Our plasma etchers need a valve between the etch chamber and its turbo pump. We want a heated pendulum control valve of 320 mm bore: its plate swings across the bore to set the chamber pressure, and the same valve shuts the pump off.

1. Volume: 400 a year.
2. Both flanges to JIS B 2290 size 300, with twelve M12 threads on a 370 mm circle. The 320 mm bore must be completely free when open. Face to face at most 135 mm.
3. The pump's flange and body fill a cylinder 400 mm across beyond the pump face. Nothing but the flange's own bolts may enter it. The pump may stand above the valve or hang below it.
4. Room: 860 x 650 mm in plan and 300 mm high from the chamber flange. Mass at most 55 kg.
5. Full travel within 2 s. Any opening must be held to 1/500 of the travel.
6. When shut, it must bear 1.2 bar absolute on either side with vacuum on the other. Once shut, it must stay shut without air or power.
7. Vacuum down to 1e-6 mbar. The gases are Cl2, CF4 and O2, with some plasma afterglow.
8. Gas-wetted walls at about 80 C, heated from 230 V mains with at most 600 W. Heating must cut out by itself if its regulation fails. The drive electronics must stay below 60 C.
9. Compressed air at 4 to 7 bar, through a G1/8 port. 24 V DC and our controller's signals arrive through a 25-pin D-sub, male on the valve.
10. If the pump's rotor seizes, the valve must carry 15 kN m of torque from flange to flange.
11. For cleaning, the plate and the seals it closes on must come out while both flanges stay bolted. At most eight screws may be undone.

## Design

**What the brief means in forces**

- Shut plate: 0.12 MPa over a seal of 168 mm radius is 10.6 kN, either way.
- Gate seal: a 3 mm cord round a 167 mm radius needs an estimated 2.5 kN to reach metal contact.
- Supply: everything that air must do, it must do at 4 bar.

**Getting the plate out of the bore and past the pump**

1. *Arm 280 mm, swing 75 degrees.* The plate is 350 mm across, which leaves a 15 mm land round the bore. Its centre travels 2 x 280 x sin 37.5° = 341 mm. It needs 160 + 175 = 335 mm, so the bore is clear by 6 mm. A 90 degree swing would allow a 237 mm arm. But the actuator reaches 58 mm from the pivot towards the bore, and would then stand 179 mm from the axis, inside the pump's 200 mm.

2. *A body with a slot, and a bonnet where the plate parks.* Splitting the whole valve through its flanges would make the slot easy to mill, but cleaning would then mean taking it out of the line. Here the slot opens sideways into a bonnet held by four M6 screws. At 1.2 bar inside, the joint is pushed apart by only 0.02 MPa x 20,500 mm² = 0.4 kN; under vacuum it is pulled together.

**Shutting without bending the shaft**

3. *A ring presses on the plate.* If the shaft pulled the plate onto a seat, 2.5 kN at 280 mm would put 700 N m into it. A 20 mm shaft would see about 890 MPa, far beyond 316L. So a sealing ring rises about 5 mm from the chamber side and clamps the plate's rim against the body's seat. The gate seal runs at 167 mm radius and the ring's sliding seal at 167.75 mm, so 1.2 bar adds only about 95 N to the ring.

4. *Springs shut, air opens.* Air-shut would lose the seal with the supply. An annular piston under the ring sits on 48 springs of 2 mm wire. At 5.7 N/mm each, they give 48 x 5.7 x 16.8 = 4.6 kN shut and 6.0 kN open. Twelve springs of 3.2 mm wire would also fit the 17 mm pockets, but only six active coils fit the height. Their force would rise to about 9 kN over the stroke.

5. *Piston area 19,900 mm².* That is the annulus between radii 172.75 and 191.25 mm, less twelve pins. At 4 bar it gives 7.9 kN, against 6.0 kN of spring, 0.13 kN that the vacuum puts on the pins, and up to 1.4 kN of estimated seal drag.

6. *Twelve 316L pins join piston and ring.* Each runs through two seals with a vent between them, so leaking air goes outside and not into the vacuum. The pin heads engage keyholes: a twist of 3.5 degrees frees the ring. The 0.4 mm of play lets air land the piston on the lid and back pressure land the ring on the body, so the pins never carry more than the springs give.

**Letting the plate float**

7. *Ball guides that turn and slide.* The plate must swing free and then rise 2 mm to its seat, so the shaft runs in two preloaded ball guides. One centring spring between two bronze washers holds the middle height with 7.2 N/mm x 19 mm = 137 N. Plate, shaft and gear weigh about 46 N and the vacuum draws the shaft in with about 31 N, so the height holds with the pump above or below. The plate then has 2 mm to the seat and at least 2.2 mm to the gate seal.

8. *Plate 18 mm thick at the rim, 13 mm in the dished middle.* Under 1.2 bar the middle sees 1.24 x 0.12 x 167²/13² = 25 MPa, low for 6061-T6.

**Swinging it**

9. *Stepper and 5.2:1 gears.* Accelerating 0.35 kg m² through 75 degrees in 1.5 s takes 0.8 N m. With seal and guide drag I allow 3 N m. The motor gives 0.73 N m at 2.4 A peak: too little directly, but 3.8 N m through 104 and 20 teeth of module 1. The phase current holds the setting, and a magnet on the shaft shows the true angle.

**Heat where it is wanted**

10. *Two 250 W zones, body and bonnet.* Each has a mat, an 80 C thermostat and a separate 100 C hand-reset cut-out. A blind-mate coupling unplugs the bonnet's heater as the bonnet is drawn off.

11. *A 7 mm G10 plate under the actuator.* The bearing sleeve crosses it, so the sleeve is waisted to keep it off most of the aluminium base's bore. A finned cap cools the driver chip through a thermal pad.

**Crash torque**

12. *Twelve 8 mm hardened dowels between lid and body.* Friction under 24 M6 screws would hold only about 5 kN m. Shared evenly, 15 kN m at 200 mm radius puts 6.25 kN on each dowel, or 124 MPa in shear.

**Making 400 a year**

- Body and bonnet: milled from 6061 plate, stress relieved between roughing and finishing. A casting could hold pores that leak or outgas. The slot needs round inside corners and an open mouth.
- Plate: milled on both faces, with dish and bevel turned.
- Lid, piston and ring: turned from ring blanks, then drilled and milled. Vacuum-side aluminium is hard anodised.
- Shaft, sleeve and pins: 316L, turned; shaft and pins are ground, the sleeve's guide seat honed.
- Gears: 42CrMo4, hobbed, nitrided, honed.
- Heat break, base, housing, cap and terminal box: milled.
- Jacket: four vacuum-formed flame-retardant PC shells, with draft and one wall thickness.
- Small pieces: springs coiled; washers, spacer and magnet carrier turned; insulation die cut; driver board etched and reflow soldered.
- Bought: motor, ball guides, FKM seals, solenoid valve, pressure switch, silencer, heaters, thermostats, cut-outs, connectors and fasteners.

**Order of assembly**

1. Dowels, guide pins and pin seals into the body; then the piston with its pins.
2. Lid with springs. The M6 x 40 screws bite 2.7 mm before the springs bear, so they draw the lid down safely.
3. Ring through the slot and onto the pins, with bench air holding the piston down and the lock of check 11 set.
4. Bearing sleeve with shaft, then the plate and its one screw.
5. Bonnet; helium test.
6. Heaters, insulation, wiring, shells.
7. Heat break, base, housing with motor, gears, board, cap.
8. Studs, set to height and locked.

**Check against the brief**

1. Volume: met; no process needs a larger run.
2. Flanges and bore: met; twelve M12 on 370 mm, 120 mm face to face of 135 allowed, bore clear by 6 mm.
3. Pump's cylinder: met; the jacket's bead comes nearest, about 213 mm from the axis. Either attitude: met.
4. Room and mass: met; about 780 x 575 x 266 mm over the screw heads, 47.5 kg, of 860 x 650 x 300 mm and 55 kg.
5. Travel in 1.5 s: to be tested, since drag is an allowance. From shut, the ring's stroke must fit the 0.5 s left of 2. Holding: to be tested; gear backlash is about 0.09 degrees of the 0.15 allowed.
6. Pressure: plate strength met at 25 MPa, where 6061-T6 yields at 240; tightness to be tested. From the pump's side, 10.6 kN overcomes the springs, and plate and ring move down together until the ring lands. Staying shut without air or power: met; 4.6 kN of spring against 2.5 kN for the gate seal and 1.4 kN of drag.
7. Vacuum and gases: to be tested, with the FKM seals' life in the afterglow.
8. Power: met, 500 W of 600. Cut-out: one in each zone, but the body's sits about 165 mm from its mat. Whether it reaches 100 C when the thermostat sticks has to be tested; if not, it must move nearer. Temperatures: to be tested; I estimate 48 C at the actuator, and 92 C in the metal under the body's mat.
9. Air at 4 bar: to be tested; only about 0.4 kN is spare at the highest drag. At 7 bar: met; 13.9 kN on the lid is 0.6 kN on each M6 screw, which yields above 4. Connections: met, G1/8 and male 25-pin D-sub.
10. Crash torque: to be tested, because the dowels may not share evenly. The M12 bolts at each flange, 6.8 kN apiece, have still to be worked out in bending.
11. Cleaning: missed. Five screws are enough, four for the bonnet and one for the plate, but only air holds the piston down. Should that air fail, up to 6.0 kN of spring would drive the ring or its pins up against fingers in the slot. I will not release the valve until a mechanical lock, set by hand from outside before anyone reaches in, holds the piston down against that force without air, and keeps the bonnet from going back on until it is released. Where it can grip has still to be worked out: it must hold the piston level, leave the slot free for the ring to lift over the pins, keep the air in if it enters the cylinder, and need no more than the three screws left of the eight. The model does not have this lock yet.

**Trade-offs and open points**

- If power fails during throttling, the air vents and the ring rises with the plate only part-way across, so the valve does not isolate. The buyer has yet to say whether it must; stored power would then have to finish the swing first.
- Pressure must be equalised by an outside bypass before reopening; whether the etcher has one is still to be asked.
- The switch senses air, not the ring, so the controller must wait 2 s before it reports the valve sealed. A stuck ring would go unnoticed: it needs its own sensor, not in the model yet.
- Bowing of the seat and droop of the plate leave an estimated 0.5 mm of running gap.
- Seating puts an estimated 30 N m through the plate's hub joint, which opens at about 41. Before release this must be worked out at the screw's lowest preload.
- The slot's far end needs a special flat right-angle milling head.
- The pin and piston seals can be renewed only with the valve out of the line.

design.py (build123d, millimetres) builds the pieces and their assembly, and ends with product, the parts list, where each made piece names the folder of its shop programs. Its other words: bodies: what moves as one, the first standing still; joins: how the copies of a body hold; joints: a tree, each at 0 in the pose drawn; after: joints that move first; stops: copies that meet at the end of a range; couples: gears, screws, belts and cables; followers: pushed along until they touch; springs: their two ends; order: each copy with the way it comes from, and how far; show: about six seconds of the product at work; part_of: the larger machine; yearly: how many are made in a year; spec: the ratings, loads, sizes and flows of such a product; turn: leaves its place by turning; harnesses: wires and cables with their ends, holds and runs, cut to length. Part 1 of 2:

FILE: design.py
"""Heated pendulum control and isolation valve DN320, shut and sealed."""
from collections import namedtuple
from functools import cache
from math import acos, asin, atan2, cos, degrees, hypot, radians, sin, tan

from build123d import *


UP, DOWN = (Align.CENTER, Align.CENTER, Align.MIN), (Align.CENTER, Align.CENTER, Align.MAX)
X, Y, Z = Vector(1, 0, 0), Vector(0, 1, 0), Vector(0, 0, 1)
Holes = namedtuple("Holes", "places out d depth pitch", defaults=[0])  # with a pitch they are tapped


def polar(r, angle, about=(0, 0)):
    return about[0] + r * cos(radians(angle)), about[1] + r * sin(radians(angle))


def spaced(r, count, start=0):
    return [polar(r, start + 360 * k / count) for k in range(count)]


def level(z, spots):
    return [(x, y, z) for x, y in spots]


def spot(frame, x, y, z=0):
    return tuple((frame * Pos(x, y, z)).position)


def moved(frame, plan):
    return [(*spot(frame, x, y)[:2], *rest) for x, y, *rest in plan]


def oblong(x0, y0, x1, y1, r=0):
    return [(x0 + r, y0 + r, r), (x1 - r, y0 + r, r), (x1 - r, y1 - r, r), (x0 + r, y1 - r, r)]


def grown(plan, by):
    return [(x, y, r + by) for x, y, r in plan]


def dovetail(middle, face, deep):
    return [(middle - DOVETAIL_ROOT / 2, face - deep), (middle + DOVETAIL_ROOT / 2, face - deep),
            (middle + DOVETAIL_MOUTH / 2, face), (middle - DOVETAIL_MOUTH / 2, face)]


# Heights count from the chamber flange. A plan runs anticlockwise round circles (x, y, radius); hollows are negative.

# Flanges: JIS B 2290 size 300, 12 x M12 on 370, bored to 320
BORE_R, FLANGE_R, FACE = 160, 212, 120
BOLTS = spaced(185, 12, 15)
BOLT_DEPTH, BOLT_SINK, STUD_L, STUD_TOP = 21, 14, 45, 147

# Pendulum
ARM, ARM_ANGLE, SWING = 280, 40, 75
PIVOT = polar(-ARM, ARM_ANGLE)
PARKED = polar(ARM, ARM_ANGLE - SWING, PIVOT)
DRIVE_ANGLE = 30
SHAFT = Pos(*PIVOT)
DRIVE = SHAFT * Rot(0, 0, DRIVE_ANGLE)
PLATE_R, PLATE_LOW, SEAT = 175, 68, 86
STROKE, FLOAT = 5, 2  # of the ring, and of the plate on its way to the seat
DISH = [(0, SEAT - 5), (148, SEAT - 5), (154, SEAT), (0, SEAT)]
PLATE_BEVEL = [(PLATE_R - 3, PLATE_LOW), (PLATE_R + 3, PLATE_LOW), (PLATE_R, PLATE_LOW + 1)]  # spares the gate seal
# The hub is turned so that its screw faces the mouth all through the swing
HUB, TANG_AF, TANG_LOW, HUB_BACK = Rot(0, 0, 60), 17, 64, 30
TANG_R, PLATE_SCREW_Z = TANG_AF / 2 / cos(radians(22.5)), (TANG_LOW + SEAT) / 2
TANG, PLATE_SCREW_OUT = moved(HUB, spaced(TANG_R, 8, 22.5)), Vector(spot(HUB, 0, -1))
HUB_CORNERS = [(12, -8, 6), (-15, -5, 3), (-12, 6 - HUB_BACK, 6)]
HUB_PLAN = moved(SHAFT * HUB, [*HUB_CORNERS, (9, 6 - HUB_BACK, 6)])
PLATE_PLAN = [(0, 0, PLATE_R), *moved(SHAFT, [(30, 85, -32)]), *moved(SHAFT * HUB, [*HUB_CORNERS, (11, -8 - HUB_BACK, -8)])]
FORK_R = 2.5  # the screw, at 24 N m, draws two flanks of the shaft's octagon into the fork's vee
VEE = (TANG_AF / 2 - FORK_R) / cos(radians(45))
FORK = [*((x, abs(x) - VEE, FORK_R) for x in (-8, -1.7, 1.7, 8)), (8, 3, FORK_R), (-8, 3, FORK_R)]

# Body and bonnet
LID_TOP, SLAB_LOW, SLAB_TOP, SLOT_FLOOR = 30, 38, 105, 57
JOINT_Y, LEFT_X, RIGHT_X = -241, -269, 254
BODY_ROUNDS = [(84, -108, 170), (0, 0, FLANGE_R), (-189, -135, 80)]
BODY_PLAN = [*BODY_ROUNDS, (LEFT_X, JOINT_Y, 0), (RIGHT_X, JOINT_Y, 0)]
PAD_CORNERS = [(12, 60, 10), (-30, 18, 10), (-30, -20, 10)]
PAD_PLAN = [(0, 0, FLANGE_R), *moved(DRIVE, [(55.5, 80, -10), *PAD_CORNERS, (71.5, -40, -10)])]
SLOT_PLAN = [(0, 0, 195), (-210, -139, -15), (-230, -174, 20), (-230, -240, 20), (*PARKED, PLATE_R + 5),
             (*PIVOT, ARM + PLATE_R + 4)]
BONNET_PLAN = [(RIGHT_X, JOINT_Y, 0), (LEFT_X, JOINT_Y, 0), (LEFT_X + 10, -311, 10), *grown(SLOT_PLAN[-2:], 9),
               (RIGHT_X - 5, -283, 5)]
BONNET_ROOF, BONNET_GRIP, NOTCH_H = 89, 40, 12.5
BONNET_SCREWS = [(x, JOINT_Y, z) for x in (-261, 247) for z in (44, 99)]
BONNET_NOTCHES = [oblong(x0, -345, x1, JOINT_Y - BONNET_GRIP, 3) for x0, x1 in ((-280, -252), (238.5, 265))]
DOWEL_D, GUIDE_PIN_L, GUIDE_PIN_SEAT = 8, 40, 16
GUIDE_PINS = [(x, JOINT_Y, 44.5) for x in (-90, 90)]  # they carry the bonnet while its screws are out
CORD, GROOVE_W, GROOVE_DEEP, SLIDING_DEEP = 3, 4, 2.3, 2.5  # sliding seals are squeezed less, and take PFPE grease
DOVETAIL_MOUTH, DOVETAIL_ROOT = 2.7, 4.8
MOUTH_X, MOUTH_Z, MOUTH_R = (-246, 236.5), (SLOT_FLOOR + 4.5, BONNET_ROOF - 4.5), 9  # the corners of the bonnet's seal
MOUTH_SEAL = grown(oblong(MOUTH_X[0], MOUTH_Z[0], MOUTH_X[1], MOUTH_Z[1]), MOUTH_R)
MOUTH_DOVETAILS = [[(y, z) for z, y in dovetail(middle, JOINT_Y, GROOVE_DEEP)[::-1]] for middle in (MOUTH_Z[0] - MOUTH_R, MOUTH_Z[1] + MOUTH_R)]
# Round its ends the groove is plain, and lets the dovetail cutter in: the outer and the inner wall of each end.
MOUTH_ENDS = [[[(x, a, r), (x, b, r), (x - side * reach, b + side * r, 0), (x - side * reach, a - side * r, 0)]
               for r, reach in ((MOUTH_R + 3.5, 5), (MOUTH_R - 1.5, 10))]
              for x, side, (a, b) in zip(MOUTH_X, (-1, 1), (MOUTH_Z[::-1], MOUTH_Z))]
WIRE_Y, WIRE_FLOOR = -212, 94
WIRE_GROOVE = oblong(226, WIRE_Y - 7, 265, WIRE_Y + 7, 5)

# Sealing ring and its cylinder
COLLAR_R, COLLAR_LOW, LIP_LOW, LIP_TOP = 167.75, 50, SLOT_FLOOR + STROKE, 65
CYLINDER_IN, CYLINDER_OUT, CYLINDER_TOP, PLAY = 172.75, 191.25, 46, 0.15
NECK_PLAY = 0.4  # air lands the piston on the lid, back pressure the ring on the body: the pins carry no more than the springs give
PISTON_LOW, PISTON_TOP, PISTON_SEAL_Z, COLLAR_SEAL_Z = LID_TOP + STROKE + NECK_PLAY / 2, 45, 40, 53.5
PIN_CIRCLE_R, PIN_COUNT, PIN_D, PIN_NECK, PIN_HEAD, PIN_TOP, PIN_THREAD = 182, 12, 12, 6, 9, 67.5, 9.5
PILOT_D, PILOT_LOW, PIN_SLOT_W, PIN_SLOT_DEEP, SEAL_LEAD = 8, 43, 1.5, 1.2, 0.6
# Each pin runs through two seals in the body, one for air and one for vacuum, with a vent between them.
PIN_SEALS, PIN_GLAND_D, PIN_GLAND_W, VENT_Z, VENT_SLOPE, VENT_L = (48.15, 54.85), 14.6, 2.3, 52, 33, 30
PIN_FRAMES = [Rot(0, 0, 360 * k / PIN_COUNT) for k in range(PIN_COUNT)]
PINS, SPRINGS = spaced(PIN_CIRCLE_R, PIN_COUNT), [at for a in (-9, -3, 3, 9) for at in spaced(PIN_CIRCLE_R, PIN_COUNT, a)]
SPRING_D, SPRING_WIRE, SPRING_COILS, SPRING_FREE, SPRING_SEAT = 16, 2, 9, 48, 4  # 4.6 kN in all when shut, 6 kN when open
LID_CIRCLE_R, LID_DOWEL_L, REGISTER_R, LID_SEAL_R = 200, 24, 208, 167
LID_SINK = 8.5  # the screws bite before the springs bear, and draw the lid down
LID_SCREWS = [at for a in (-5, 5) for at in spaced(LID_CIRCLE_R, PIN_COUNT, a)]
LID_DOWELS = spaced(LID_CIRCLE_R, PIN_COUNT, 15)  # they carry the torque of a pump that crashes
GATE_R, GATE_DEEP = 167, 2.4
GATE_GROOVE = dovetail(GATE_R, PLATE_LOW, GATE_DEEP)
# A 10 mm bar in the handle's fork twists the ring free. The keyholes pass only the pins' heads, so their shoulders lift it.
KEYHOLE_D, TWIST, HANDLE, LIP_R, HANDLE_R = PIN_HEAD + 0.6, 3.5, Rot(0, 0, 285), 191, 222
LIP_PLAN = [(0, 0, LIP_R), *moved(HANDLE, [(200, -35, -10), (214, -19, 6), (214, 19, 6), (200, 35, -10)])]
HANDLE_FORK = moved(HANDLE, oblong(196, -5.2, HANDLE_R + 5, 5.2, 3))
KEYHOLES = [polar(PIN_CIRCLE_R, 360 * k / PIN_COUNT - TWIST) for k in range(PIN_COUNT)]
KEY_SLOTS = [[(*a, PIN_NECK / 2 + 0.3), (*b, PIN_NECK / 2 + 0.3)] for a, b in zip(PINS, KEYHOLES)]

# Actuator, about the shaft
BASE_LOW, NOTCH_TOP, BASE_TOP, GEAR_FLOOR, HOUSING_TOP, CEILING, CAP_TOP, FIN_TOP = 127, 131, 185, 193, 223, 251, 256, 266
FRONT = -95
DRIVE_FRONT = [(-58, FRONT + 6, 6), (16, FRONT + 10, 10), (46, -52, 10), (26, 17, 30)]
DRIVE_PLAN = [*DRIVE_FRONT, (33, 71, 5), (-30, 66, 10), (-54, 35, 10)]
CAP_PLAN = [*DRIVE_FRONT, (38, 42, 10), (2, 61, -9), (-19, 62, 6), (-35, 60, 8), (-54, 34, 10)]
FOOT_PLAN = [*PAD_CORNERS, (36, -20, 10), (51, -12, 5), DRIVE_FRONT[-1], (35, 65, 5)]
FLANGE_NOTCH = [(18, -115, 0), (75, -115, 0), (75, 5, 0), (36, -20, -10), (27, -39, 9)]
PRY_SLOT, PRY_DEEP, BASE_SLOT, BASE_SLOT_TOP = oblong(52.5, 9, 62, 15, 2), 5, oblong(51, -9, 62, 1, 2), 136
FINS, FIN_T = [-58 + 12.5 * k for k in range(10)], 3
CAP_SCREWS, CAP_NOTCH_D = [(45, -40), (41, 40), (-59.5, 0)], 13
FIN_NOTCHES = [[(x, y, CAP_NOTCH_D / 2), (1.5 * x, y, CAP_NOTCH_D / 2)] for x, y in CAP_SCREWS]
LONG_SCREWS, LONG_SINK = [(x, y) for x in (-31, 31) for y in (-20, 10)], 4

# Swing drive
MODULE, PINION_TEETH, WHEEL_TEETH, BACKLASH, SECTOR_ANGLE = 1, 20, 104, 0.04, 90
KEY_ANGLE, MOTOR_TURN = -90, SWING * WHEEL_TEETH / PINION_TEETH
MESH_ANGLE = (SECTOR_ANGLE - SWING) / 2
MOTOR_ANGLE = KEY_ANGLE + MESH_ANGLE - DRIVE_ANGLE
MOTOR = polar(MODULE * (PINION_TEETH + WHEEL_TEETH) / 2, MOTOR_ANGLE)
MOTOR_SIDE, MOTOR_L, MOTOR_PILOT, MOTOR_SHAFT = 56.4, 56, 38.1, 8  # NEMA 23
MOTOR_HOLES = [(x, y) for x in (-23.57, 23.57) for y in (-23.57, 23.57)]
MOTOR_SCREWS = moved(Pos(*MOTOR), MOTOR_HOLES)
MOTOR_ROOM, MOTOR_FLOOR = moved(Pos(*MOTOR), oblong(-30, -30, 30, 30, 8.5)), BASE_TOP - MOTOR_L - 1
LEAD_HOLE, LEAD_ROOM, LEAD_FLOOR = (22, -64), [(-12, -64, 10), (22, -64, 10), (22, -50, 10), (-12, -50, 10)], 133
GEAR_ROOM = [(-46, 13, 9), (-46, -38, 9), (*MOTOR, 21), (13, -12, 38), (42, 10, 9)]
# The shaft turns and floats on two ball guides, which run without play on hardened inner rings.
SHAFT_D, RACE_D, RACE_L, CAGE_D, CAGE_L, GUIDE_D, GUIDE_L, GUIDES = 20, 25, 26.5, 31, 24, 40, 30, (104, 160)
SPACER_LOW, SPACER_L, SPACER_BORE = GUIDES[0] + GUIDE_L, GUIDES[1] - GUIDES[0] - GUIDE_L, 37
RACES = (SPACER_LOW + FLOAT - RACE_L, GUIDES[1] + FLOAT)
# One spring of 140 N holds two washers against the inner rings and the guides, and so centres the plate in its slot.
# From there the plate follows the ring up to the seat or, under back pressure, down to the ring's stop.
WASHER_D, WASHER_T, SHAFT_COLLAR_D = 36, 1.5, 22
WASHERS = (SPACER_LOW + FLOAT, GUIDES[1] - WASHER_T)
CENTRING_D, CENTRING_WIRE, CENTRING_COILS, CENTRING_FREE, CENTRING_LOW = 35, 3, 3, 42, WASHERS[0] + WASHER_T
SLEEVE_D, NOSE_D, NOSE_LOW, SLEEVE_STEP, SLEEVE_TOP = 50, 32, 87, 101, GUIDES[1] + GUIDE_L
SLEEVE_ROOM = 0.2  # over sleeve and guides, so that the housing seats on the base and its air seal
WAIST = (45, FACE + 3, BASE_TOP - 6)  # keeps the body's heat from the actuator
SHAFT_SEALS, SLEEVE_SEAL_Z, SMALL_GROOVE_W = (91, 100), 95.5, 3.15
GEAR_BORE, GEAR_LOW, GEAR_TOP, HUB_R, HUB_TOP = 16, 201, 209, 15, 221
KEY_W, KEY_L, KEY_Z, KEY_FLOOR, KEYWAY_TOP = 5, 16, 210.5, 5, 10.3
KEYWAY = [(0, KEY_Z + side * (KEY_L - KEY_W) / 2, KEY_W / 2) for side in (-1, 1)]  # DIN 6885
PINION_LOW, PINION_BORE, PINION_HUB_D, SET_SCREW_Z, PINION_FACE = 189, MOTOR_SHAFT + 0.02, 17, 193.2, (196.5, 207)
STOP_R, STOP_D, STOP_L = 48, 8, 20
STOP_OFFSET = degrees(asin(STOP_D / 2 / STOP_R))
STOPS = [polar(STOP_R, KEY_ANGLE - DRIVE_ANGLE + a) for a in (SECTOR_ANGLE + STOP_OFFSET, -SWING - STOP_OFFSET)]
SECTOR_PLAN = [(0, 0, HUB_R), (22, -7, -7), (60, 0, 0), (60, 60, 0), (0, 60, 0), (-7, 22, -7)]
MAGNET_D, MAGNET_H, MAGNET_TOP, CARRIER_AF, CARRIER_FLAT = 10, 5, 230.5, 14, 5  # 2.75 under the sensor while the plate swings

# Air drillings, square to the housing's slanted face
AIR_ANGLE, AIR_FACE, AIR_D, PLUG_SEAT = 20, 60.3, 3, 2.95
AIR = Rot(0, 0, AIR_ANGLE)
VALVE_X, SWITCH_X, WORK_Y = -8, -28, 43.5
GALLERIES = [(VALVE_X, WORK_Y - 7.5, 212), (SWITCH_X, WORK_Y, 204), (VALVE_X, WORK_Y + 7.5, 207)]  # exhaust, work, supply
AIR_DOWN = spot(AIR, 35, WORK_Y)[:2]
AIR_X, AIR_Y, AIR_Z = spot(DRIVE, *AIR_DOWN, CYLINDER_TOP + 0.5)
SILENCER, AIR_PORT, PORT_D, PORT_PITCH = (26, 66), (7, 61.5), 9.728, 0.907  # ISO 228 G1/8
EXHAUST_MOUTH = (SILENCER[0], 76, GALLERIES[0][2])
VALVE_HOLES, VALVE_H = [(0, -14), (0, 14)], 10
VALVE, SWITCH = (AIR * Pos(x, WORK_Y, HOUSING_TOP) for x in (VALVE_X, SWITCH_X))

# Board and D-sub (IEC 60807-3, 25 pins)
BOARD_LOW, BOARD_T, CAP_WALL = 233, 1.6, 2
BOARD_TOP, BOARD_EDGE = BOARD_LOW + BOARD_T, FRONT + CAP_WALL + 0.4
BOARD_PLAN = [(-50, BOARD_EDGE + 2, 2), (10, BOARD_EDGE + 2, 2), (14, -47, -2), (34, -43, 2), (34, 18, 2), (24, 25, 5),
              (-6, 12, 2), (-10, -10, -2), (-50, -14, 2)]
POSTS = [(-47, -72), (5, -70), (24, 25)]
CAP_ROOM = [(-49, FRONT + CAP_WALL + 5, 5), (15, FRONT + CAP_WALL + 5, 5), (34, -66, 5), (34, 26, 5), (28, 44, 5),
            (2, 61, -12), (-20, 60.5, 5), (-35, 60.5, 5), (-49, 38, 5)]
DRIVER = (-8, -40)  # the chip sinks 0.4 into its pad
HEAT_BOSS, HEAT_PAD_LOW, HEAT_PAD_T = moved(Pos(*DRIVER), oblong(-7, -4, 7, 4, 3)), BOARD_TOP + 0.8, 2
DSUB_X, DSUB_Z, DSUB_LOCKS, DSUB_POSTS = -15.5, BOARD_TOP + 6.3, 9.12, [(-23.52, 0), (23.52, 0)]
DSUB_SHELL = [(-16.2, -2, 2.6), (16.2, -2, 2.6), (17, 2, 2.6), (-17, 2, 2.6)]
DSUB = Location(Plane((DSUB_X, FRONT + CAP_WALL, DSUB_Z), X, -Y))

# Cover
WALL, DRAFT, EDGE_R, JOINT_GAP, COVER_GAP = 3, 3, 6, 3, 1.2
LAP_PLAY, LAP_DRAFT, SHOULDER = 0.4, 1.2, 2
SEAM_GRIP, SEAM_HOLE, SEAM_PILOT = 6.8, 3.2, 2.3
COVER_LOW, COVER_TOP, RIM_TOP, LAP_LOW, LAP_TOP, SEAM_Z = 24, 126, 119.5, 65, 80, 74
COVER_MID = (COVER_LOW + COVER_TOP) / 2
COVER_PLAN = [*grown(BODY_ROUNDS, 10), (-264, -318, 15), (-254, -353, -6), (-236, -363, 12), (12, -340, 204),
              (218, -364, 12), (236, -353, -6), (237, -320, 17), (64, -255, 200)]
BODY_DIMPLES = [(-243, -80), (-110, -228), (0, -228), (245, -200), (243, -80)]
BONNET_DIMPLES = [(-230, -305), (0, -520), (210, -305), (0, -270)]
DIMPLE_R, DIMPLE_DEEP = 5.5, 3
BEND_R, BEAD_CIRCLE, BEAD_TOP, BEAD_END = 4.5, 218, 127.5, 10  # the bead ends a little early
WELL, PLUGGED_WELL, WELL_HOLE = (-135, -218), (225, -262), 22
KEY_WINDOWS = [oblong(x0, z0, x1, z1, 4) for x0, x1 in ((-270, -252), (233, 251)) for z0, z1 in ((35, 59), (91, 115))]
KEY_WINDOW_Y = -318

# Heating: body and bonnet are two zones, each with its mat, thermostat and cut-out
BOX_Y, BOX_Z, BOX_W, BOX_H, BOX_DEEP, BOX_WALL = -194, 72, 76, 64, 30, 2.5
BOX = Location(Plane((RIGHT_X, BOX_Y, BOX_Z), Y, X))
BOX_PLAN, BOX_SCREWS = oblong(-BOX_W / 2, -BOX_H / 2, BOX_W / 2, BOX_H / 2, 3), [(-15, -26), (32, 26)]
BOX_ROOM = [(-30.5, -16, 5), (30.5, -16, 5), (30.5, 12, 5), (20, 24.5, 5), (-30.5, 24.5, 5)]
BOX_WINDOW = oblong(JOINT_Y - 10, BOX_Z - BOX_H / 2 - 1, BOX_Y + BOX_W / 2 + 1, BOX_Z + BOX_H / 2 + 1, 3)
INLET, INLET_CUT = Location(Plane((-3, BOX_H / 2, 21), X, Y)), oblong(-12, -5, 12, 5, 2)
THERMOSTATS = [Pos(216, -90, SLAB_TOP) * Rot(0, 0, -90), Pos(70, -264, SLAB_TOP)]  # near their mats
CUT_OUTS = [Pos(*WELL, SLAB_TOP), Pos(*PLUGGED_WELL, SLAB_TOP) * Rot(0, 0, 180)]  # reset through the cover's wells
THERMOSTAT_HOLES = [(0, -12), (0, 12)]
THERMOSTAT_SCREWS = [[p for frame in zone for p in moved(frame, THERMOSTAT_HOLES)] for zone in zip(THERMOSTATS, CUT_OUTS)]
# The coupling parts as the bonnet is drawn off its guide pins, earth last, and leaves no live pin bare
COUPLING, COUPLING_L, COUPLING_H, COUPLING_EAR, POLE_PITCH = Pos(150, JOINT_Y, SLAB_TOP), 16, 12, 2.5, 10
COUPLING_HOLES = [[(x, y) for x in (-21, 21)] for y in (9, -9)]
COUPLING_SCREWS = [moved(COUPLING, half) for half in COUPLING_HOLES]
EARTHS = [((RIGHT_X, -177, 94), X), ((150, -175, SLAB_TOP), Z), ((195, -288, SLAB_TOP), Z)]  # on spots masked bare
FUSE, FUSE_BASE, FUSE_H, FUSE_TAGS = BOX * Pos(-12, -15), 2, 9, 14
MAT_T, MAT_PATCH, RIM_PATCH_ANGLE, RIM_PATCH_Z = 1.5, (110, -291), 25, (100, 113)
RIM_MAT_Z, RIM_MAT_END = (42, 103), -115  # round the back and along both flanks, past the thermostat
MAT_PLAN = [(-128, -294, 10), (*PARKED, 150), (158, -294, 10)]
FOAM_T = 8
FOAM_PLAN = [(-205, -310, 10), (-205, -345, 10), (*PARKED, 165), (182, -310, 10)]

# Turned sections (radius, height)
BODY_BORE = [(BORE_R, LID_TOP), (BORE_R, COLLAR_LOW - STROKE - 0.5), (COLLAR_R, COLLAR_LOW - STROKE - 0.5),
             (COLLAR_R, SLOT_FLOOR - 1.5), (COLLAR_R + 0.7, SLOT_FLOOR), (BORE_R, SLOT_FLOOR + 1), (BORE_R, FACE)]
CYLINDER = [(CYLINDER_IN - 0.7, LID_TOP), (CYLINDER_OUT + 0.7, LID_TOP), (CYLINDER_OUT, LID_TOP + 2),
            (CYLINDER_OUT, CYLINDER_TOP), (CYLINDER_IN, CYLINDER_TOP), (CYLINDER_IN, LID_TOP + 2)]
REGISTER = oblong(REGISTER_R - 0.1, LID_TOP, FLANGE_R + 1, LID_TOP + 2.5)
LID_SECTION = [(BORE_R, 0), (FLANGE_R - 1, 0), (FLANGE_R, 1), (FLANGE_R, LID_TOP + 2), (REGISTER_R, LID_TOP + 2),
               (REGISTER_R, LID_TOP), (BORE_R, LID_TOP)]
LID_GROOVE = oblong(LID_SEAL_R - GROOVE_W / 2, LID_TOP - GROOVE_DEEP, LID_SEAL_R + GROOVE_W / 2, LID_TOP)
PISTON_SECTION = oblong(CYLINDER_IN + PLAY, PISTON_LOW, CYLINDER_OUT - PLAY, PISTON_TOP)
PISTON_GROOVES = [oblong(r, PISTON_SEAL_Z - GROOVE_W / 2, r + SLIDING_DEEP, PISTON_SEAL_Z + GROOVE_W / 2)
                  for r in (CYLINDER_IN, CYLINDER_OUT - SLIDING_DEEP)]
RING_SECTION = [(BORE_R, COLLAR_LOW), (COLLAR_R - PLAY, COLLAR_LOW), (COLLAR_R - PLAY, LIP_LOW), (HANDLE_R, LIP_LOW),
                (HANDLE_R, PIN_TOP), (PLATE_R, PIN_TOP), (PLATE_R, PLATE_LOW), (BORE_R, PLATE_LOW)]
LIP_RECESS = oblong(PLATE_R, LIP_TOP, LIP_R + 2, PLATE_LOW)
COLLAR_GROOVE = oblong(COLLAR_R - SLIDING_DEEP, COLLAR_SEAL_Z - GROOVE_W / 2, COLLAR_R, COLLAR_SEAL_Z + GROOVE_W / 2)
PIN_R, PILOT_R = PIN_D / 2 - PLAY, PILOT_D / 2 - 0.015
PIN_FOOT = [(2.3, PISTON_TOP - PIN_THREAD), (3, PISTON_TOP - PIN_THREAD + 0.7), (3, PILOT_LOW), (PILOT_R, PILOT_LOW), (PILOT_R, PISTON_TOP)]
PIN_SHANK = [(PIN_R, PISTON_TOP), (PIN_R, LIP_LOW - 1)]
PIN_CROWN = [(PIN_R - 0.45, LIP_LOW), (PIN_HEAD / 2, LIP_LOW), (PIN_HEAD / 2, PIN_TOP - 0.6), (PIN_HEAD / 2 - 0.6, PIN_TOP)]
PIN_GROOVES = [(4.6, PILOT_LOW - 1.6, PILOT_LOW), (PIN_NECK, LIP_LOW, LIP_TOP + NECK_PLAY)]
JOURNAL_R, SEAT_R, SHAFT_TOP = SHAFT_D / 2 - 0.1, SHAFT_D / 2 + 0.005, HUB_TOP - 0.5
SHAFT_STEPS = [(TANG_R + 0.1, TANG_LOW, SEAT),  # the tang passes clear through the seals, and a cone above it opens them
               (JOURNAL_R, SEAT + 2.5, RACES[0] - 1), (SEAT_R, RACES[0], RACES[0] + RACE_L),
               (SHAFT_COLLAR_D / 2, RACES[0] + RACE_L, RACES[1]), (SEAT_R, RACES[1], RACES[1] + RACE_L),
               (JOURNAL_R, RACES[1] + RACE_L + 1, GEAR_LOW), (GEAR_BORE / 2 - 0.01, GEAR_LOW, SHAFT_TOP)]
SHAFT_SIDE = [(r, z) for r, low, high in SHAFT_STEPS for z in (low, high)]
SLEEVE_R, NOSE_R, GUIDE_R = SLEEVE_D / 2 - 0.02, NOSE_D / 2 - 0.05, GUIDE_D / 2 + 0.005
WASHER, SPACER = (WASHER_D, SHAFT_COLLAR_D + 0.2, WASHER_T), (GUIDE_D - 0.4, SPACER_BORE, SPACER_L)  # outside, bore, length
SLEEVE_OUTSIDE = [(NOSE_R - 0.7, NOSE_LOW), (NOSE_R, NOSE_LOW + 2), (NOSE_R, SLEEVE_STEP), (SLEEVE_R - 0.5, SLEEVE_STEP),
                  (SLEEVE_R, SLEEVE_STEP + 0.5), (SLEEVE_R, SLEEVE_TOP - 0.5), (SLEEVE_R - 0.5, SLEEVE_TOP)]
SLEEVE_INSIDE = [(GUIDE_R, SLEEVE_TOP), (GUIDE_R, GUIDES[0]), (SHAFT_D / 2, GUIDES[0]), (SHAFT_D / 2, NOSE_LOW)]
NOSE_GROOVE = (NOSE_D - 4, SLEEVE_SEAL_Z - SMALL_GROOVE_W / 2, SLEEVE_SEAL_Z + SMALL_GROOVE_W / 2)
SHAFT_GROOVES = [(d, z - SMALL_GROOVE_W / 2, z + SMALL_GROOVE_W / 2)  # two seals at 12% squeeze, and a store of grease between them
                 for d, z in (*((2 * JOURNAL_R + 4.4, z) for z in SHAFT_SEALS), (SHAFT_D + 2, SLEEVE_SEAL_Z))]
CARRIER_SIDE = [(2.3, HUB_TOP - 12), (3, HUB_TOP - 11.3), (3, HUB_TOP), (11, HUB_TOP), (11, HUB_TOP + 3), (8, HUB_TOP + 3),
                (8, MAGNET_TOP)]
CARRIER_RELIEF = (4.6, HUB_TOP - 2, HUB_TOP)

# Holes
PUMP_BOLTS, CHAMBER_BOLTS = (Holes(level(z, BOLTS), out, 12, BOLT_DEPTH, 1.75) for z, out in ((FACE, Z), (0, -Z)))
BODY_HOLES = {
    "actuator screws": Holes(level(FACE, moved(DRIVE, LONG_SCREWS)), Z, 6, 14, 1),
    "lid screws": Holes(level(LID_TOP, LID_SCREWS), -Z, 6, 20, 1),
    "bonnet screws": Holes(BONNET_SCREWS, -Y, 6, 18, 1),
    "upper standoffs and earth": Holes([*level(SLAB_TOP, BODY_DIMPLES), EARTHS[1][0]], Z, 4, 9.5, 0.7),
    "lower standoffs": Holes(level(SLAB_LOW, BODY_DIMPLES), -Z, 4, 9.5, 0.7),
    "thermostat and coupling screws": Holes(level(SLAB_TOP, THERMOSTAT_SCREWS[0] + COUPLING_SCREWS[0]), Z, 3, 7, 0.5),
    "box and earth screws": Holes([EARTHS[0][0], *(spot(BOX, *p) for p in BOX_SCREWS)], X, 4, 12, 0.7),
    "fuse holder": Holes([spot(FUSE, 0, 0)], X, 3, 5, 0.5),
}
PIN_GUIDES = Holes(level(CYLINDER_TOP, PINS), -Z, PIN_D, SLOT_FLOOR - CYLINDER_TOP + 2)
VENT_OUT = Vector(cos(radians(VENT_SLOPE)), 0, -sin(radians(VENT_SLOPE)))
VENT_MOUTH = Vector(PIN_CIRCLE_R + PIN_D / 2, 0, VENT_Z) + VENT_OUT * VENT_L
PIN_VENTS = [Holes([spot(frame, *VENT_MOUTH)], Vector(spot(frame, *VENT_OUT)), 1.5, VENT_L + 1) for frame in PIN_FRAMES]
DOWEL_SEATS = [Holes(level(LID_TOP, LID_DOWELS), -Z, DOWEL_D - 0.02, LID_DOWEL_L / 2), Holes(GUIDE_PINS, -Y, DOWEL_D - 0.02, GUIDE_PIN_SEAT)]
PIN_PILOTS = Holes(level(PISTON_TOP, PINS), Z, PILOT_D, PISTON_TOP - PILOT_LOW + 0.3)
PIN_THREADS = Holes(level(PISTON_TOP, PINS), Z, 6, PISTON_TOP - PISTON_LOW + 2, 1)
NOSE_BORE = Holes([(*PIVOT, SLEEVE_STEP)], Z, NOSE_D, SLEEVE_STEP - SEAT + 1)
BODY_AIR = [Holes([(AIR_X, AIR_Y, FACE)], Z, AIR_D, FACE - AIR_Z + 1.5), Holes([(LEFT_X, AIR_Y, AIR_Z)], -X, AIR_D, 136)]
AIR_PLUG = Holes(BODY_AIR[1].places, -X, 4, 7.5, 0.7)
BONNET_HOLES = {
    "screws": Holes(BONNET_SCREWS, Y, 6.6, BONNET_GRIP + 1),
    "upper standoffs and earth": Holes([*level(SLAB_TOP, BONNET_DIMPLES), EARTHS[2][0]], Z, 4, 9.5, 0.7),
    "lower standoffs": Holes(level(SLAB_LOW, BONNET_DIMPLES), -Z, 4, 9.5, 0.7),
    "thermostat and coupling screws": Holes(level(SLAB_TOP, THERMOSTAT_SCREWS[1] + COUPLING_SCREWS[1]), Z, 3, 7, 0.5),
    "guide pins": Holes(GUIDE_PINS, Y, DOWEL_D + 0.2, GUIDE_PIN_L - GUIDE_PIN_SEAT + 2),
}
LID_HOLES = {
    "screws": Holes(level(0, LID_SCREWS), -Z, 6.6, LID_TOP + 1),
    "dowels": Holes(level(LID_TOP, LID_DOWELS), Z, DOWEL_D + 0.1, LID_DOWEL_L / 2 + 1),
    "spring room vent": Holes([(*polar(FLANGE_R, 261), 15)], Vector(polar(1, 261)), 3, 25),
}
LID_POCKETS = [Holes(level(0, LID_SCREWS), -Z, 11, LID_SINK), Holes(level(LID_TOP, SPRINGS), Z, SPRING_D + 1, LID_TOP - SPRING_SEAT)]
PLATE_HOLE = Holes([spot(SHAFT * HUB, 0, -HUB_BACK, PLATE_SCREW_Z)], PLATE_SCREW_OUT, 8.5, HUB_BACK - 6)
TANG_HOLE = Holes([spot(HUB, 0, -TANG_AF / 2, PLATE_SCREW_Z)], PLATE_SCREW_OUT, 8, TANG_AF + 3, 1.25)
SHAFT_END_HOLE = Holes([(0, 0, SHAFT_TOP)], Z, 6, 14, 1)
SET_SCREW_HOLE = Holes([(PINION_HUB_D / 2, 0, SET_SCREW_Z)], X, 4, 6, 0.7)
MAGNET_SEAT = Holes([(0, 0, MAGNET_TOP)], Z, MAGNET_D + 0.1, MAGNET_H)
AIR_SEAL_SEATS = [Holes([(*AIR_DOWN, z)], out, 10.2, 1.5) for z, out in ((FACE, -Z), (BASE_LOW, -Z), (BASE_TOP, Z))]
BREAK_HOLES, BASE_HOLES = ({"long screws": Holes(level(z, LONG_SCREWS), out, 7, depth), "air passage": Holes(level(z, [AIR_DOWN]), out, 4, depth)}
                           for z, out, depth in ((FACE, -Z, BASE_LOW - FACE), (BASE_TOP, Z, BASE_TOP - BASE_LOW)))
HOUSING_TOP_HOLES = {
    "cap screws": Holes(level(HOUSING_TOP, CAP_SCREWS), Z, 4, 9, 0.7),
    "posts and valve screws": Holes(level(HOUSING_TOP, POSTS + moved(VALVE, VALVE_HOLES)), Z, 3, 7.5, 0.5),
    "pressure switch": Holes([spot(SWITCH, 0, 0)], Z, 5, 6, 0.8),
    "exhaust port": Holes(level(HOUSING_TOP, [SILENCER]), Z, PORT_D, 7.5, PORT_PITCH),
    "supply port": Holes(level(HOUSING_TOP, [AIR_PORT]), Z, PORT_D, 16, PORT_PITCH),
    "exhaust drops": Holes(level(HOUSING_TOP, [SILENCER, spot(AIR, *GALLERIES[0])[:2]]), Z, 2.5, HOUSING_TOP - GALLERIES[0][2]),
    "work drops": Holes([spot(VALVE, 0, 0), spot(SWITCH, 0, 0)], Z, 2.5, HOUSING_TOP - GALLERIES[1][2]),
    "supply drop": Holes(level(HOUSING_TOP, [spot(AIR, *GALLERIES[2])[:2]]), Z, 2.5, HOUSING_TOP - GALLERIES[2][2]),
}
HOUSING_LOW_HOLES = {
    "long screws": Holes(level(BASE_TOP, LONG_SCREWS), -Z, 6.6, GEAR_FLOOR - BASE_TOP),
    "motor screws": Holes(level(BASE_TOP, MOTOR_SCREWS), -Z, 5, 11, 0.8),
    "air passage": Holes(level(BASE_TOP, [AIR_DOWN]), -Z, AIR_D, GALLERIES[1][2] - BASE_TOP),
}
HOUSING_AIR = [*(Holes([spot(AIR, AIR_FACE, y, z)], Vector(polar(1, AIR_ANGLE)), PLUG_SEAT, AIR_FACE - x + 2) for x, y, z in GALLERIES),
               Holes([EXHAUST_MOUTH], Y, PLUG_SEAT, 32)]
STOP_SEATS = Holes(level(BASE_TOP, STOPS), -Z, STOP_D - 0.03, GEAR_FLOOR - BASE_TOP + 1)
LONG_SINKS = Holes(level(GEAR_FLOOR, LONG_SCREWS), Z, 11, LONG_SINK)
HOUSING_BORES = {
    "sleeve register": Holes([(0, 0, BASE_TOP)], -Z, SLEEVE_D, SLEEVE_TOP + SLEEVE_ROOM - BASE_TOP),
    "shaft passage": Holes([(0, 0, BASE_TOP)], -Z, RACE_D + 2, GEAR_FLOOR - BASE_TOP + 1),
    "motor register": Holes([(*MOTOR, BASE_TOP)], -Z, MOTOR_PILOT + 0.1, GEAR_FLOOR - BASE_TOP + 1),
}
LEAD_PASSAGE = Holes([(*LEAD_HOLE, HOUSING_TOP)], Z, 16, HOUSING_TOP - BASE_TOP)
CAP_HOLES = Holes(level(HOUSING_TOP, CAP_SCREWS), -Z, 4.5, CAP_TOP - HOUSING_TOP + 1)
CAP_VENT = Holes([(56, -14, HOUSING_TOP + 6)], X, 2.5, 18)
BOX_HOLES = Holes(level(0, BOX_SCREWS), -Z, 4.5, BOX_DEEP + 1)
JACK_HOLES = Holes([spot(DSUB, *p, CAP_WALL) for p in DSUB_POSTS], -Y, 3.2, CAP_WALL + 1)


def wrapped(plan):
    """Each circle of a plan as (centre, radius, the angle at which the outline meets it, the angle that it turns)."""
    circles = [(*c, 0)[:3] for c in plan]
    normals = [degrees(atan2(b[1] - a[1], b[0] - a[0]) - acos((a[2] - b[2]) / hypot(b[0] - a[0], b[1] - a[1])))
               for a, b in zip(circles, circles[1:] + circles[:1])]
    return [((x, y), r, start, (end - start) % 360 - 360 * (r < 0))
            for (x, y, r), start, end in zip(circles, normals[-1:] + normals, normals)]


def outline(plan):
    arcs = [[polar(r, start + turn * k / 2, centre) for k in range(3)] for centre, r, start, turn in wrapped(plan)]
    edges = []
    for arc, after in zip(arcs, arcs[1:] + arcs[:1]):
        if arc[0] != arc[2]:
            edges.append(Edge.make_three_point_arc(*arc))
        edges.append(Edge.make_line(arc[2], after[0]))
    return Face(Wire(edges))


def facing(at, out):
    return Location(Plane(at, z_dir=out))


def prism(plan, low, high, mode=Mode.ADD, plane=Plane.XY, taper=0):
    extrude(plane.offset(low) * outline(plan), high - low, dir=plane.z_dir, taper=taper, mode=mode)


def pocket(plan, low, high, plane=Plane.XY):
    prism(plan, low, high, Mode.SUBTRACT, plane)


def turned(section, mode=Mode.ADD, start=0, angle=360):
    revolve(Rot(90, start, 0) * outline(section), Axis.Z, angle, mode=mode)


def rod(side):
    turned([(0, side[0][1]), *side, (0, side[-1][1])])


def groove(section):
    turned(section, Mode.SUBTRACT)


def neck(d, low, high):
    groove(oblong(d / 2, low, d / 2 + 5, high))


def hexagon(across, low, high, mode=Mode.ADD):
    prism(spaced(across / 2 / cos(radians(30)), 6), low, high, mode)


def drill(*patterns):
    for places, out, d, depth, pitch in patterns:
        with Locations(*[facing(at, out) for at in places]):
            Cylinder(d / 2, depth, align=DOWN, mode=Mode.SUBTRACT)
            if pitch:
                Cylinder((d - pitch) / 2, depth + 2 * pitch, align=DOWN, mode=Mode.SUBTRACT)


def countersunk(holes, d):
    drill(holes)
    with Locations(*[facing(at, holes.out) for at in holes.places]):
        Cone(0, d / 2, d / 2, align=DOWN, mode=Mode.SUBTRACT)


def seam(circle, middle, step, counts):
    """Evenly spaced places on the lap, round one circle of the cover and on along its tangents: (point, outward)."""
    centre, r, start, turn = wrapped(grown(COVER_PLAN, SEAM_GRIP - WALL))[circle]
    places = []
    for k in counts:
        wanted = (middle - start) % 360 + k * step
        bent = min(max(wanted, 0), turn)
        at = polar(r * radians(wanted - bent), start + bent + 90, polar(r, start + bent, centre))
        places.append((Vector(*at, SEAM_Z), Vector(polar(1, start + bent))))
    return places


BODY_SEAM, BONNET_SEAM = seam(1, 90, 25, range(-4, 5)) + seam(2, 180, 30, [1]), seam(6, 266, 24.5, range(-3, 4))


def gear(teeth):
    """Involute teeth of 20 degrees, with a gap on +x."""
    pitch_r, step = MODULE * teeth / 2, 360 / teeth
    base, root, tip = pitch_r * cos(radians(20)), pitch_r - 1.25 * MODULE, pitch_r + MODULE

    def roll(r):
        return degrees(tan(acos(base / r)) - acos(base / r)) if r > base else 0

    def flank(k, side):
        half_gap = step / 4 + degrees(BACKLASH / 2 / pitch_r) - roll(pitch_r)
        return [polar(r, k * step + side * (half_gap + roll(r))) for r in (root, max(base, root + 0.2), pitch_r, tip)]

    edges = []
    for k in range(teeth):
        rise, fall = flank(k, 1), flank(k + 1, -1)[::-1]
        edges += [Edge.make_line(*rise[:2]), Edge.make_three_point_arc(*rise[1:]), Edge.make_line(rise[3], fall[0]),
                  Edge.make_three_point_arc(*fall[:3]), Edge.make_line(*fall[2:]), Edge.make_line(fall[3], flank(k + 1, 1)[0])]
    return Face(Wire(edges))


# Vacuum side

def make_body():
    with BuildPart() as body:
        prism(BODY_PLAN, SLAB_LOW, SLAB_TOP)
        prism(PAD_PLAN, SLAB_TOP, FACE)
        with BuildSketch(Plane.XY.offset(LID_TOP)):
            Circle(FLANGE_R)
        extrude(amount=SLAB_LOW - LID_TOP)
        pocket(SLOT_PLAN, SLOT_FLOOR, SEAT)
        groove([(0, LID_TOP), *BODY_BORE, (0, FACE)])
        groove(CYLINDER)
        groove(REGISTER)
        pocket(WIRE_GROOVE, WIRE_FLOOR, SLAB_TOP)
        with Locations((*PIVOT, FACE)):
            Hole(SLEEVE_D / 2, FACE - SLEEVE_STEP)
        countersunk(NOSE_BORE, NOSE_D + 2 * SEAL_LEAD)
        countersunk(PUMP_BOLTS, BOLT_SINK)
        with Locations(*[(*at, z) for at in PINS for z in PIN_SEALS]):
            Cylinder(PIN_GLAND_D / 2, PIN_GLAND_W, mode=Mode.SUBTRACT)
        drill(PIN_GUIDES, *PIN_VENTS, *DOWEL_SEATS, *BODY_HOLES.values(), *BODY_AIR, AIR_PLUG)
    return body.part


def make_bonnet():
    with BuildPart() as bonnet:
        prism(BONNET_PLAN, SLAB_LOW, SLAB_TOP)
        pocket(SLOT_PLAN, SLOT_FLOOR, BONNET_ROOF)
        for notch in BONNET_NOTCHES:
            pocket(notch, SLAB_LOW, SLAB_LOW + NOTCH_H)
            pocket(notch, SLAB_TOP - NOTCH_H, SLAB_TOP)
        with BuildSketch(Plane.XZ.offset(-JOINT_Y)):
            for outer, inner in MOUTH_ENDS:
                add(outline(outer))
                add(outline(inner), mode=Mode.SUBTRACT)
        extrude(amount=GROOVE_DEEP, mode=Mode.SUBTRACT)
        for section in MOUTH_DOVETAILS:
            pocket(section, *MOUTH_X, Plane.YZ)
        drill(*BONNET_HOLES.values())
    return bonnet.part


def make_flange_lid():
    with BuildPart() as lid:
        turned(LID_SECTION)
        groove(LID_GROOVE)
        countersunk(CHAMBER_BOLTS, BOLT_SINK)
        drill(*LID_POCKETS, *LID_HOLES.values())
    return lid.part


def make_piston():
    with BuildPart() as piston:
        turned(PISTON_SECTION)
        for section in PISTON_GROOVES:
            groove(section)
        drill(PIN_THREADS, PIN_PILOTS)
    return piston.part


def make_locking_pin():
    with BuildPart() as pin:
        rod(PIN_FOOT + PIN_SHANK + PIN_CROWN)
        for sizes in PIN_GROOVES:
            neck(*sizes)
        with Locations((0, 0, PIN_TOP)):
            Box(PIN_D, PIN_SLOT_W, PIN_SLOT_DEEP, align=DOWN, mode=Mode.SUBTRACT)
    return pin.part


def make_sealing_ring():
    with BuildPart() as ring:
        turned(RING_SECTION)
        groove(GATE_GROOVE)
        groove(COLLAR_GROOVE)
        groove(LIP_RECESS)
        prism(LIP_PLAN, COLLAR_LOW, PLATE_LOW, Mode.INTERSECT)
        pocket(HANDLE_FORK, LIP_LOW, PLATE_LOW)
        with BuildSketch(Plane.XY.offset(LIP_LOW)):
            with Locations(*KEYHOLES):
                Circle(KEYHOLE_D / 2)
            add([outline(slot) for slot in KEY_SLOTS])
        extrude(amount=LIP_TOP - LIP_LOW, mode=Mode.SUBTRACT)
    return ring.part


def make_plate():
    with BuildPart() as plate:
        prism(PLATE_PLAN, PLATE_LOW, SEAT)
        groove(DISH)
        groove(PLATE_BEVEL)
        prism(HUB_PLAN, TANG_LOW, PLATE_LOW)
        pocket(moved(SHAFT * HUB, FORK), TANG_LOW, SEAT)
        drill(PLATE_HOLE)
    return plate.part


def make_tube(outside, bore, length):
    with BuildPart() as tube:
        turned(oblong(bore / 2, 0, outside / 2, length))
    return tube.part


def make_closing_spring():
    return make_tube(SPRING_D, SPRING_D - 2 * SPRING_WIRE, PISTON_LOW - SPRING_SEAT)


# Actuator

def make_shaft():
    with BuildPart() as shaft:
        rod(SHAFT_SIDE)
        with BuildSketch(Plane.XY.offset(TANG_LOW)):
            Circle(SHAFT_D)
            add(outline(TANG), mode=Mode.SUBTRACT)
        extrude(amount=SEAT - TANG_LOW, mode=Mode.SUBTRACT)
        pocket(KEYWAY, KEY_FLOOR, KEY_FLOOR + KEY_W, Plane.XZ)
        drill(TANG_HOLE, SHAFT_END_HOLE)
    return shaft.part


def make_bearing_sleeve():
    with BuildPart() as sleeve:
        turned(SLEEVE_OUTSIDE + SLEEVE_INSIDE)
        neck(*NOSE_GROOVE)
        neck(*WAIST)
        for d, low, high in SHAFT_GROOVES:
            groove(oblong(0, low, d / 2, high))
    return sleeve.part


def make_guide_spacer():
    return make_tube(*SPACER)


def make_thrust_washer():
    return make_tube(*WASHER)


def make_centring_spring():
    return make_tube(CENTRING_D, CENTRING_D - 2 * CENTRING_WIRE, WASHERS[1] - CENTRING_LOW)


def make_sector_gear():
    with BuildPart() as sector:
        with BuildSketch(Plane.XY.offset(GEAR_LOW)):
            add(gear(WHEEL_TEETH))
            add(outline(SECTOR_PLAN), mode=Mode.INTERSECT)
        extrude(amount=GEAR_TOP - GEAR_LOW)
        with Locations((0, 0, GEAR_TOP)):
            Cylinder(HUB_R, HUB_TOP - GEAR_TOP, align=UP)
            Hole(GEAR_BORE / 2)
        pocket(oblong(0, -KEY_W / 2, KEYWAY_TOP, KEY_W / 2), GEAR_LOW, HUB_TOP)
    return sector.part


def make_pinion():
    with BuildPart() as pinion:
        with BuildSketch(Plane.XY.offset(PINION_FACE[0])):
            add(gear(PINION_TEETH))
        extrude(amount=PINION_FACE[1] - PINION_FACE[0])
        with Locations((0, 0, PINION_FACE[0])):
            Cylinder(PINION_HUB_D / 2, PINION_FACE[0] - PINION_LOW, align=DOWN)
            Hole(PINION_BORE / 2)
        drill(SET_SCREW_HOLE)
    return pinion.part


def make_magnet_carrier():
    with BuildPart() as carrier:
        rod(CARRIER_SIDE)
        neck(*CARRIER_RELIEF)
        with BuildSketch(Plane.XY.offset(MAGNET_TOP)):
            Circle(CARRIER_AF)
            Rectangle(2 * CARRIER_AF, CARRIER_AF, mode=Mode.SUBTRACT)
        extrude(amount=-CARRIER_FLAT, mode=Mode.SUBTRACT)
        drill(MAGNET_SEAT)
    return carrier.part

def make_heat_break():
    with BuildPart() as foot:
        prism(FOOT_PLAN, FACE, BASE_LOW)
        with Locations((0, 0, BASE_LOW)):
            Hole(SLEEVE_D / 2 + 0.1)
        drill(*BREAK_HOLES.values(), AIR_SEAL_SEATS[0])
    return foot.part


def make_actuator_base():
    with BuildPart() as base:
        prism(DRIVE_PLAN, BASE_LOW, BASE_TOP)
        pocket(FLANGE_NOTCH, BASE_LOW, NOTCH_TOP)
        pocket(BASE_SLOT, BASE_LOW, BASE_SLOT_TOP)
        pocket(MOTOR_ROOM, MOTOR_FLOOR, BASE_TOP)
        pocket(LEAD_ROOM, LEAD_FLOOR, BASE_TOP)
        with Locations((0, 0, BASE_TOP)):
            Hole(SLEEVE_D / 2)
        drill(*BASE_HOLES.values(), *AIR_SEAL_SEATS[1:])
    return base.part


def make_gear_housing():
    with BuildPart() as housing:
        prism(DRIVE_PLAN, BASE_TOP, HOUSING_TOP)
        pocket(GEAR_ROOM, GEAR_FLOOR, HOUSING_TOP)
        pocket(PRY_SLOT, HOUSING_TOP - PRY_DEEP, HOUSING_TOP)
        drill(*HOUSING_BORES.values(), LEAD_PASSAGE, LONG_SINKS, STOP_SEATS)
        drill(*HOUSING_LOW_HOLES.values(), *HOUSING_TOP_HOLES.values(), *HOUSING_AIR)
    return housing.part


def make_finned_cap():
    with BuildPart() as cap:
        prism(CAP_PLAN, HOUSING_TOP, CAP_TOP)
        with BuildSketch(Plane.XY.offset(CAP_TOP)):
            with Locations(*[(x, 0) for x in FINS]):
                Rectangle(FIN_T, -2 * FRONT)
            add(outline(CAP_PLAN), mode=Mode.INTERSECT)
            add([outline(notch) for notch in FIN_NOTCHES], mode=Mode.SUBTRACT)
        extrude(amount=FIN_TOP - CAP_TOP)
        pocket(CAP_ROOM, HOUSING_TOP, CEILING)
        prism(HEAT_BOSS, HEAT_PAD_LOW + HEAT_PAD_T, CEILING)
        pocket(grown(DSUB_SHELL, 0.8), 0, CAP_WALL, Plane(DSUB))
        drill(CAP_HOLES, CAP_VENT, JACK_HOLES)
    return cap.part


def make_driver_board():
    with BuildPart() as board:
        prism(BOARD_PLAN, 0, BOARD_T)
        with Locations(*POSTS, *moved(Pos(DSUB_X, BOARD_EDGE + DSUB_LOCKS), DSUB_POSTS)):
            Hole(1.6)
    return board.part


# Cover and heating

@cache
def cover_form(inset, skirt, trim=0):
    """The solid under half of the cover's outside (inset 0) or inside (inset WALL), crown up with a skirt, crown down without. A skirt laps over the other half."""
    top, rim, bend, walls = COVER_TOP - inset, RIM_TOP - inset, BEND_R - inset, grown(COVER_PLAN, -inset)
    lap, shoulder = (grown(walls, WALL + LAP_PLAY), LAP_TOP + SHOULDER - 0.4 * inset) if skirt else (walls, LAP_TOP)
    lap_low, floor = (LAP_LOW if skirt else 2 * COVER_MID - LAP_TOP) - trim, DIMPLE_R + 0.4 * inset
    bead = [(-bend - 0.6, RIM_TOP - EDGE_R), (bend + 0.6, RIM_TOP - EDGE_R), (0, BEAD_TOP - BEND_R, bend)]
    with BuildPart() as dimple:
        turned([(0, top - DIMPLE_DEEP), (floor, top - DIMPLE_DEEP), (DIMPLE_R + 4.9, top - bend, -bend), (DIMPLE_R + 6, top), (0, top + 1)])
    with BuildPart() as bead_end:
        turned([(0, bead[1][1]), *bead[1:2], (0.2, BEAD_TOP - BEND_R, bend - 0.2), (0, BEAD_TOP - inset - 0.2)])
    with BuildPart() as form:
        prism(walls, LAP_TOP, top, taper=DRAFT)
        fillet(form.edges().group_by(Axis.Z)[-1], EDGE_R - inset)
        with Locations(*BODY_DIMPLES, *BONNET_DIMPLES):
            add(dimple.part, mode=Mode.SUBTRACT)
        groove(oblong(0, LAP_TOP, BEAD_CIRCLE, top))
        split(bisect_by=Plane.XZ.offset(-polar(BEAD_CIRCLE, BEAD_END)[1]))
        turned(moved(Pos(BEAD_CIRCLE, 0), bead), start=180 - BEAD_END, angle=180 + 2 * BEAD_END)
        with Locations(polar(BEAD_CIRCLE, BEAD_END), polar(BEAD_CIRCLE, 180 - BEAD_END)):
            add(bead_end.part)
        with BuildPart() as round_the_flange:
            prism(walls, LAP_TOP, rim, taper=DRAFT)
            fillet(round_the_flange.edges().group_by(Axis.Z)[-1], EDGE_R - inset)
        with BuildPart() as lapped:
            prism(grown(lap, (shoulder - lap_low) * tan(radians(LAP_DRAFT))), lap_low, shoulder, taper=LAP_DRAFT)
            if skirt:
                prism(lap, shoulder, shoulder + WALL + 1, taper=45)
                fillet(lapped.edges().filter_by_position(Axis.Z, shoulder - 0.1, shoulder + 0.1), bend)
    return form.part if skirt else form.part.mirror(Plane.XY.offset(COVER_MID))


def shell(upper, side, screws):
    """One formed shell, on the body's (1) or the bonnet's (-1) side of the joint, with the holes of its lap."""
    add(cover_form(0, upper))
    add(cover_form(WALL, upper), mode=Mode.SUBTRACT)
    split(bisect_by=Plane((0, JOINT_Y + side * JOINT_GAP / 2, 0), z_dir=Y * side))
    drill(*seam_holes(screws, SEAM_HOLE if upper else SEAM_PILOT))


def seam_holes(screws, d, depth=3 * WALL):
    return [Holes([tuple(at)], out, d, depth) for at, out in screws]


def dimple_holes(upper, dimples):
    return Holes(level(COVER_TOP - DIMPLE_DEEP if upper else COVER_LOW + DIMPLE_DEEP, dimples), Z if upper else -Z, 5, WALL + 1)


def make_upper_body_shell():
    with BuildPart() as cover:
        shell(True, 1, BODY_SEAM)
        pocket(grown(PAD_PLAN, COVER_GAP), SLAB_TOP, BEAD_TOP + 1)
        pocket(BOX_WINDOW, RIGHT_X, RIGHT_X + BOX_DEEP, Plane.YZ)
        drill(dimple_holes(True, BODY_DIMPLES), Holes([(*WELL, COVER_TOP)], Z, WELL_HOLE, WALL))
    return cover.part


def make_lower_body_shell():
    with BuildPart() as cover:
        shell(False, 1, BODY_SEAM)
        Hole(FLANGE_R + COVER_GAP, LAP_LOW)
        pocket(BOX_WINDOW, RIGHT_X, RIGHT_X + BOX_DEEP, Plane.YZ)
        drill(dimple_holes(False, BODY_DIMPLES))
    return cover.part


def make_upper_bonnet_shell():
    with BuildPart() as cover:
        shell(True, -1, BONNET_SEAM)
        for window in KEY_WINDOWS[1::2]:
            pocket(window, -KEY_WINDOW_Y, 50 - KEY_WINDOW_Y, Plane.XZ)
        drill(dimple_holes(True, BONNET_DIMPLES), Holes([(*PLUGGED_WELL, COVER_TOP)], Z, WELL_HOLE, WALL))
    return cover.part


def make_lower_bonnet_shell():
    with BuildPart() as cover:
        shell(False, -1, BONNET_SEAM)
        for window in KEY_WINDOWS[::2]:
            pocket(window, -KEY_WINDOW_Y, 50 - KEY_WINDOW_Y, Plane.XZ)
        drill(dimple_holes(False, BONNET_DIMPLES))
    return cover.part


def make_terminal_box():
    with BuildPart() as box:
        prism(BOX_PLAN, 0, BOX_DEEP)
        pocket(BOX_ROOM, 0, BOX_DEEP - BOX_WALL)
        pocket(INLET_CUT, -BOX_WALL, 0, Plane(INLET))
        drill(BOX_HOLES)
    return box.part


def make_flat(plan, thickness):
    with BuildPart() as flat:
        prism(plan, 0, thickness)
    return flat.part


def make_insulation():
    return make_flat(FOAM_PLAN, FOAM_T)



def make_o_ring(bore, cord):
    with BuildPart() as ring:
        Torus((bore + cord) / 2, cord / 2)
    return ring.part
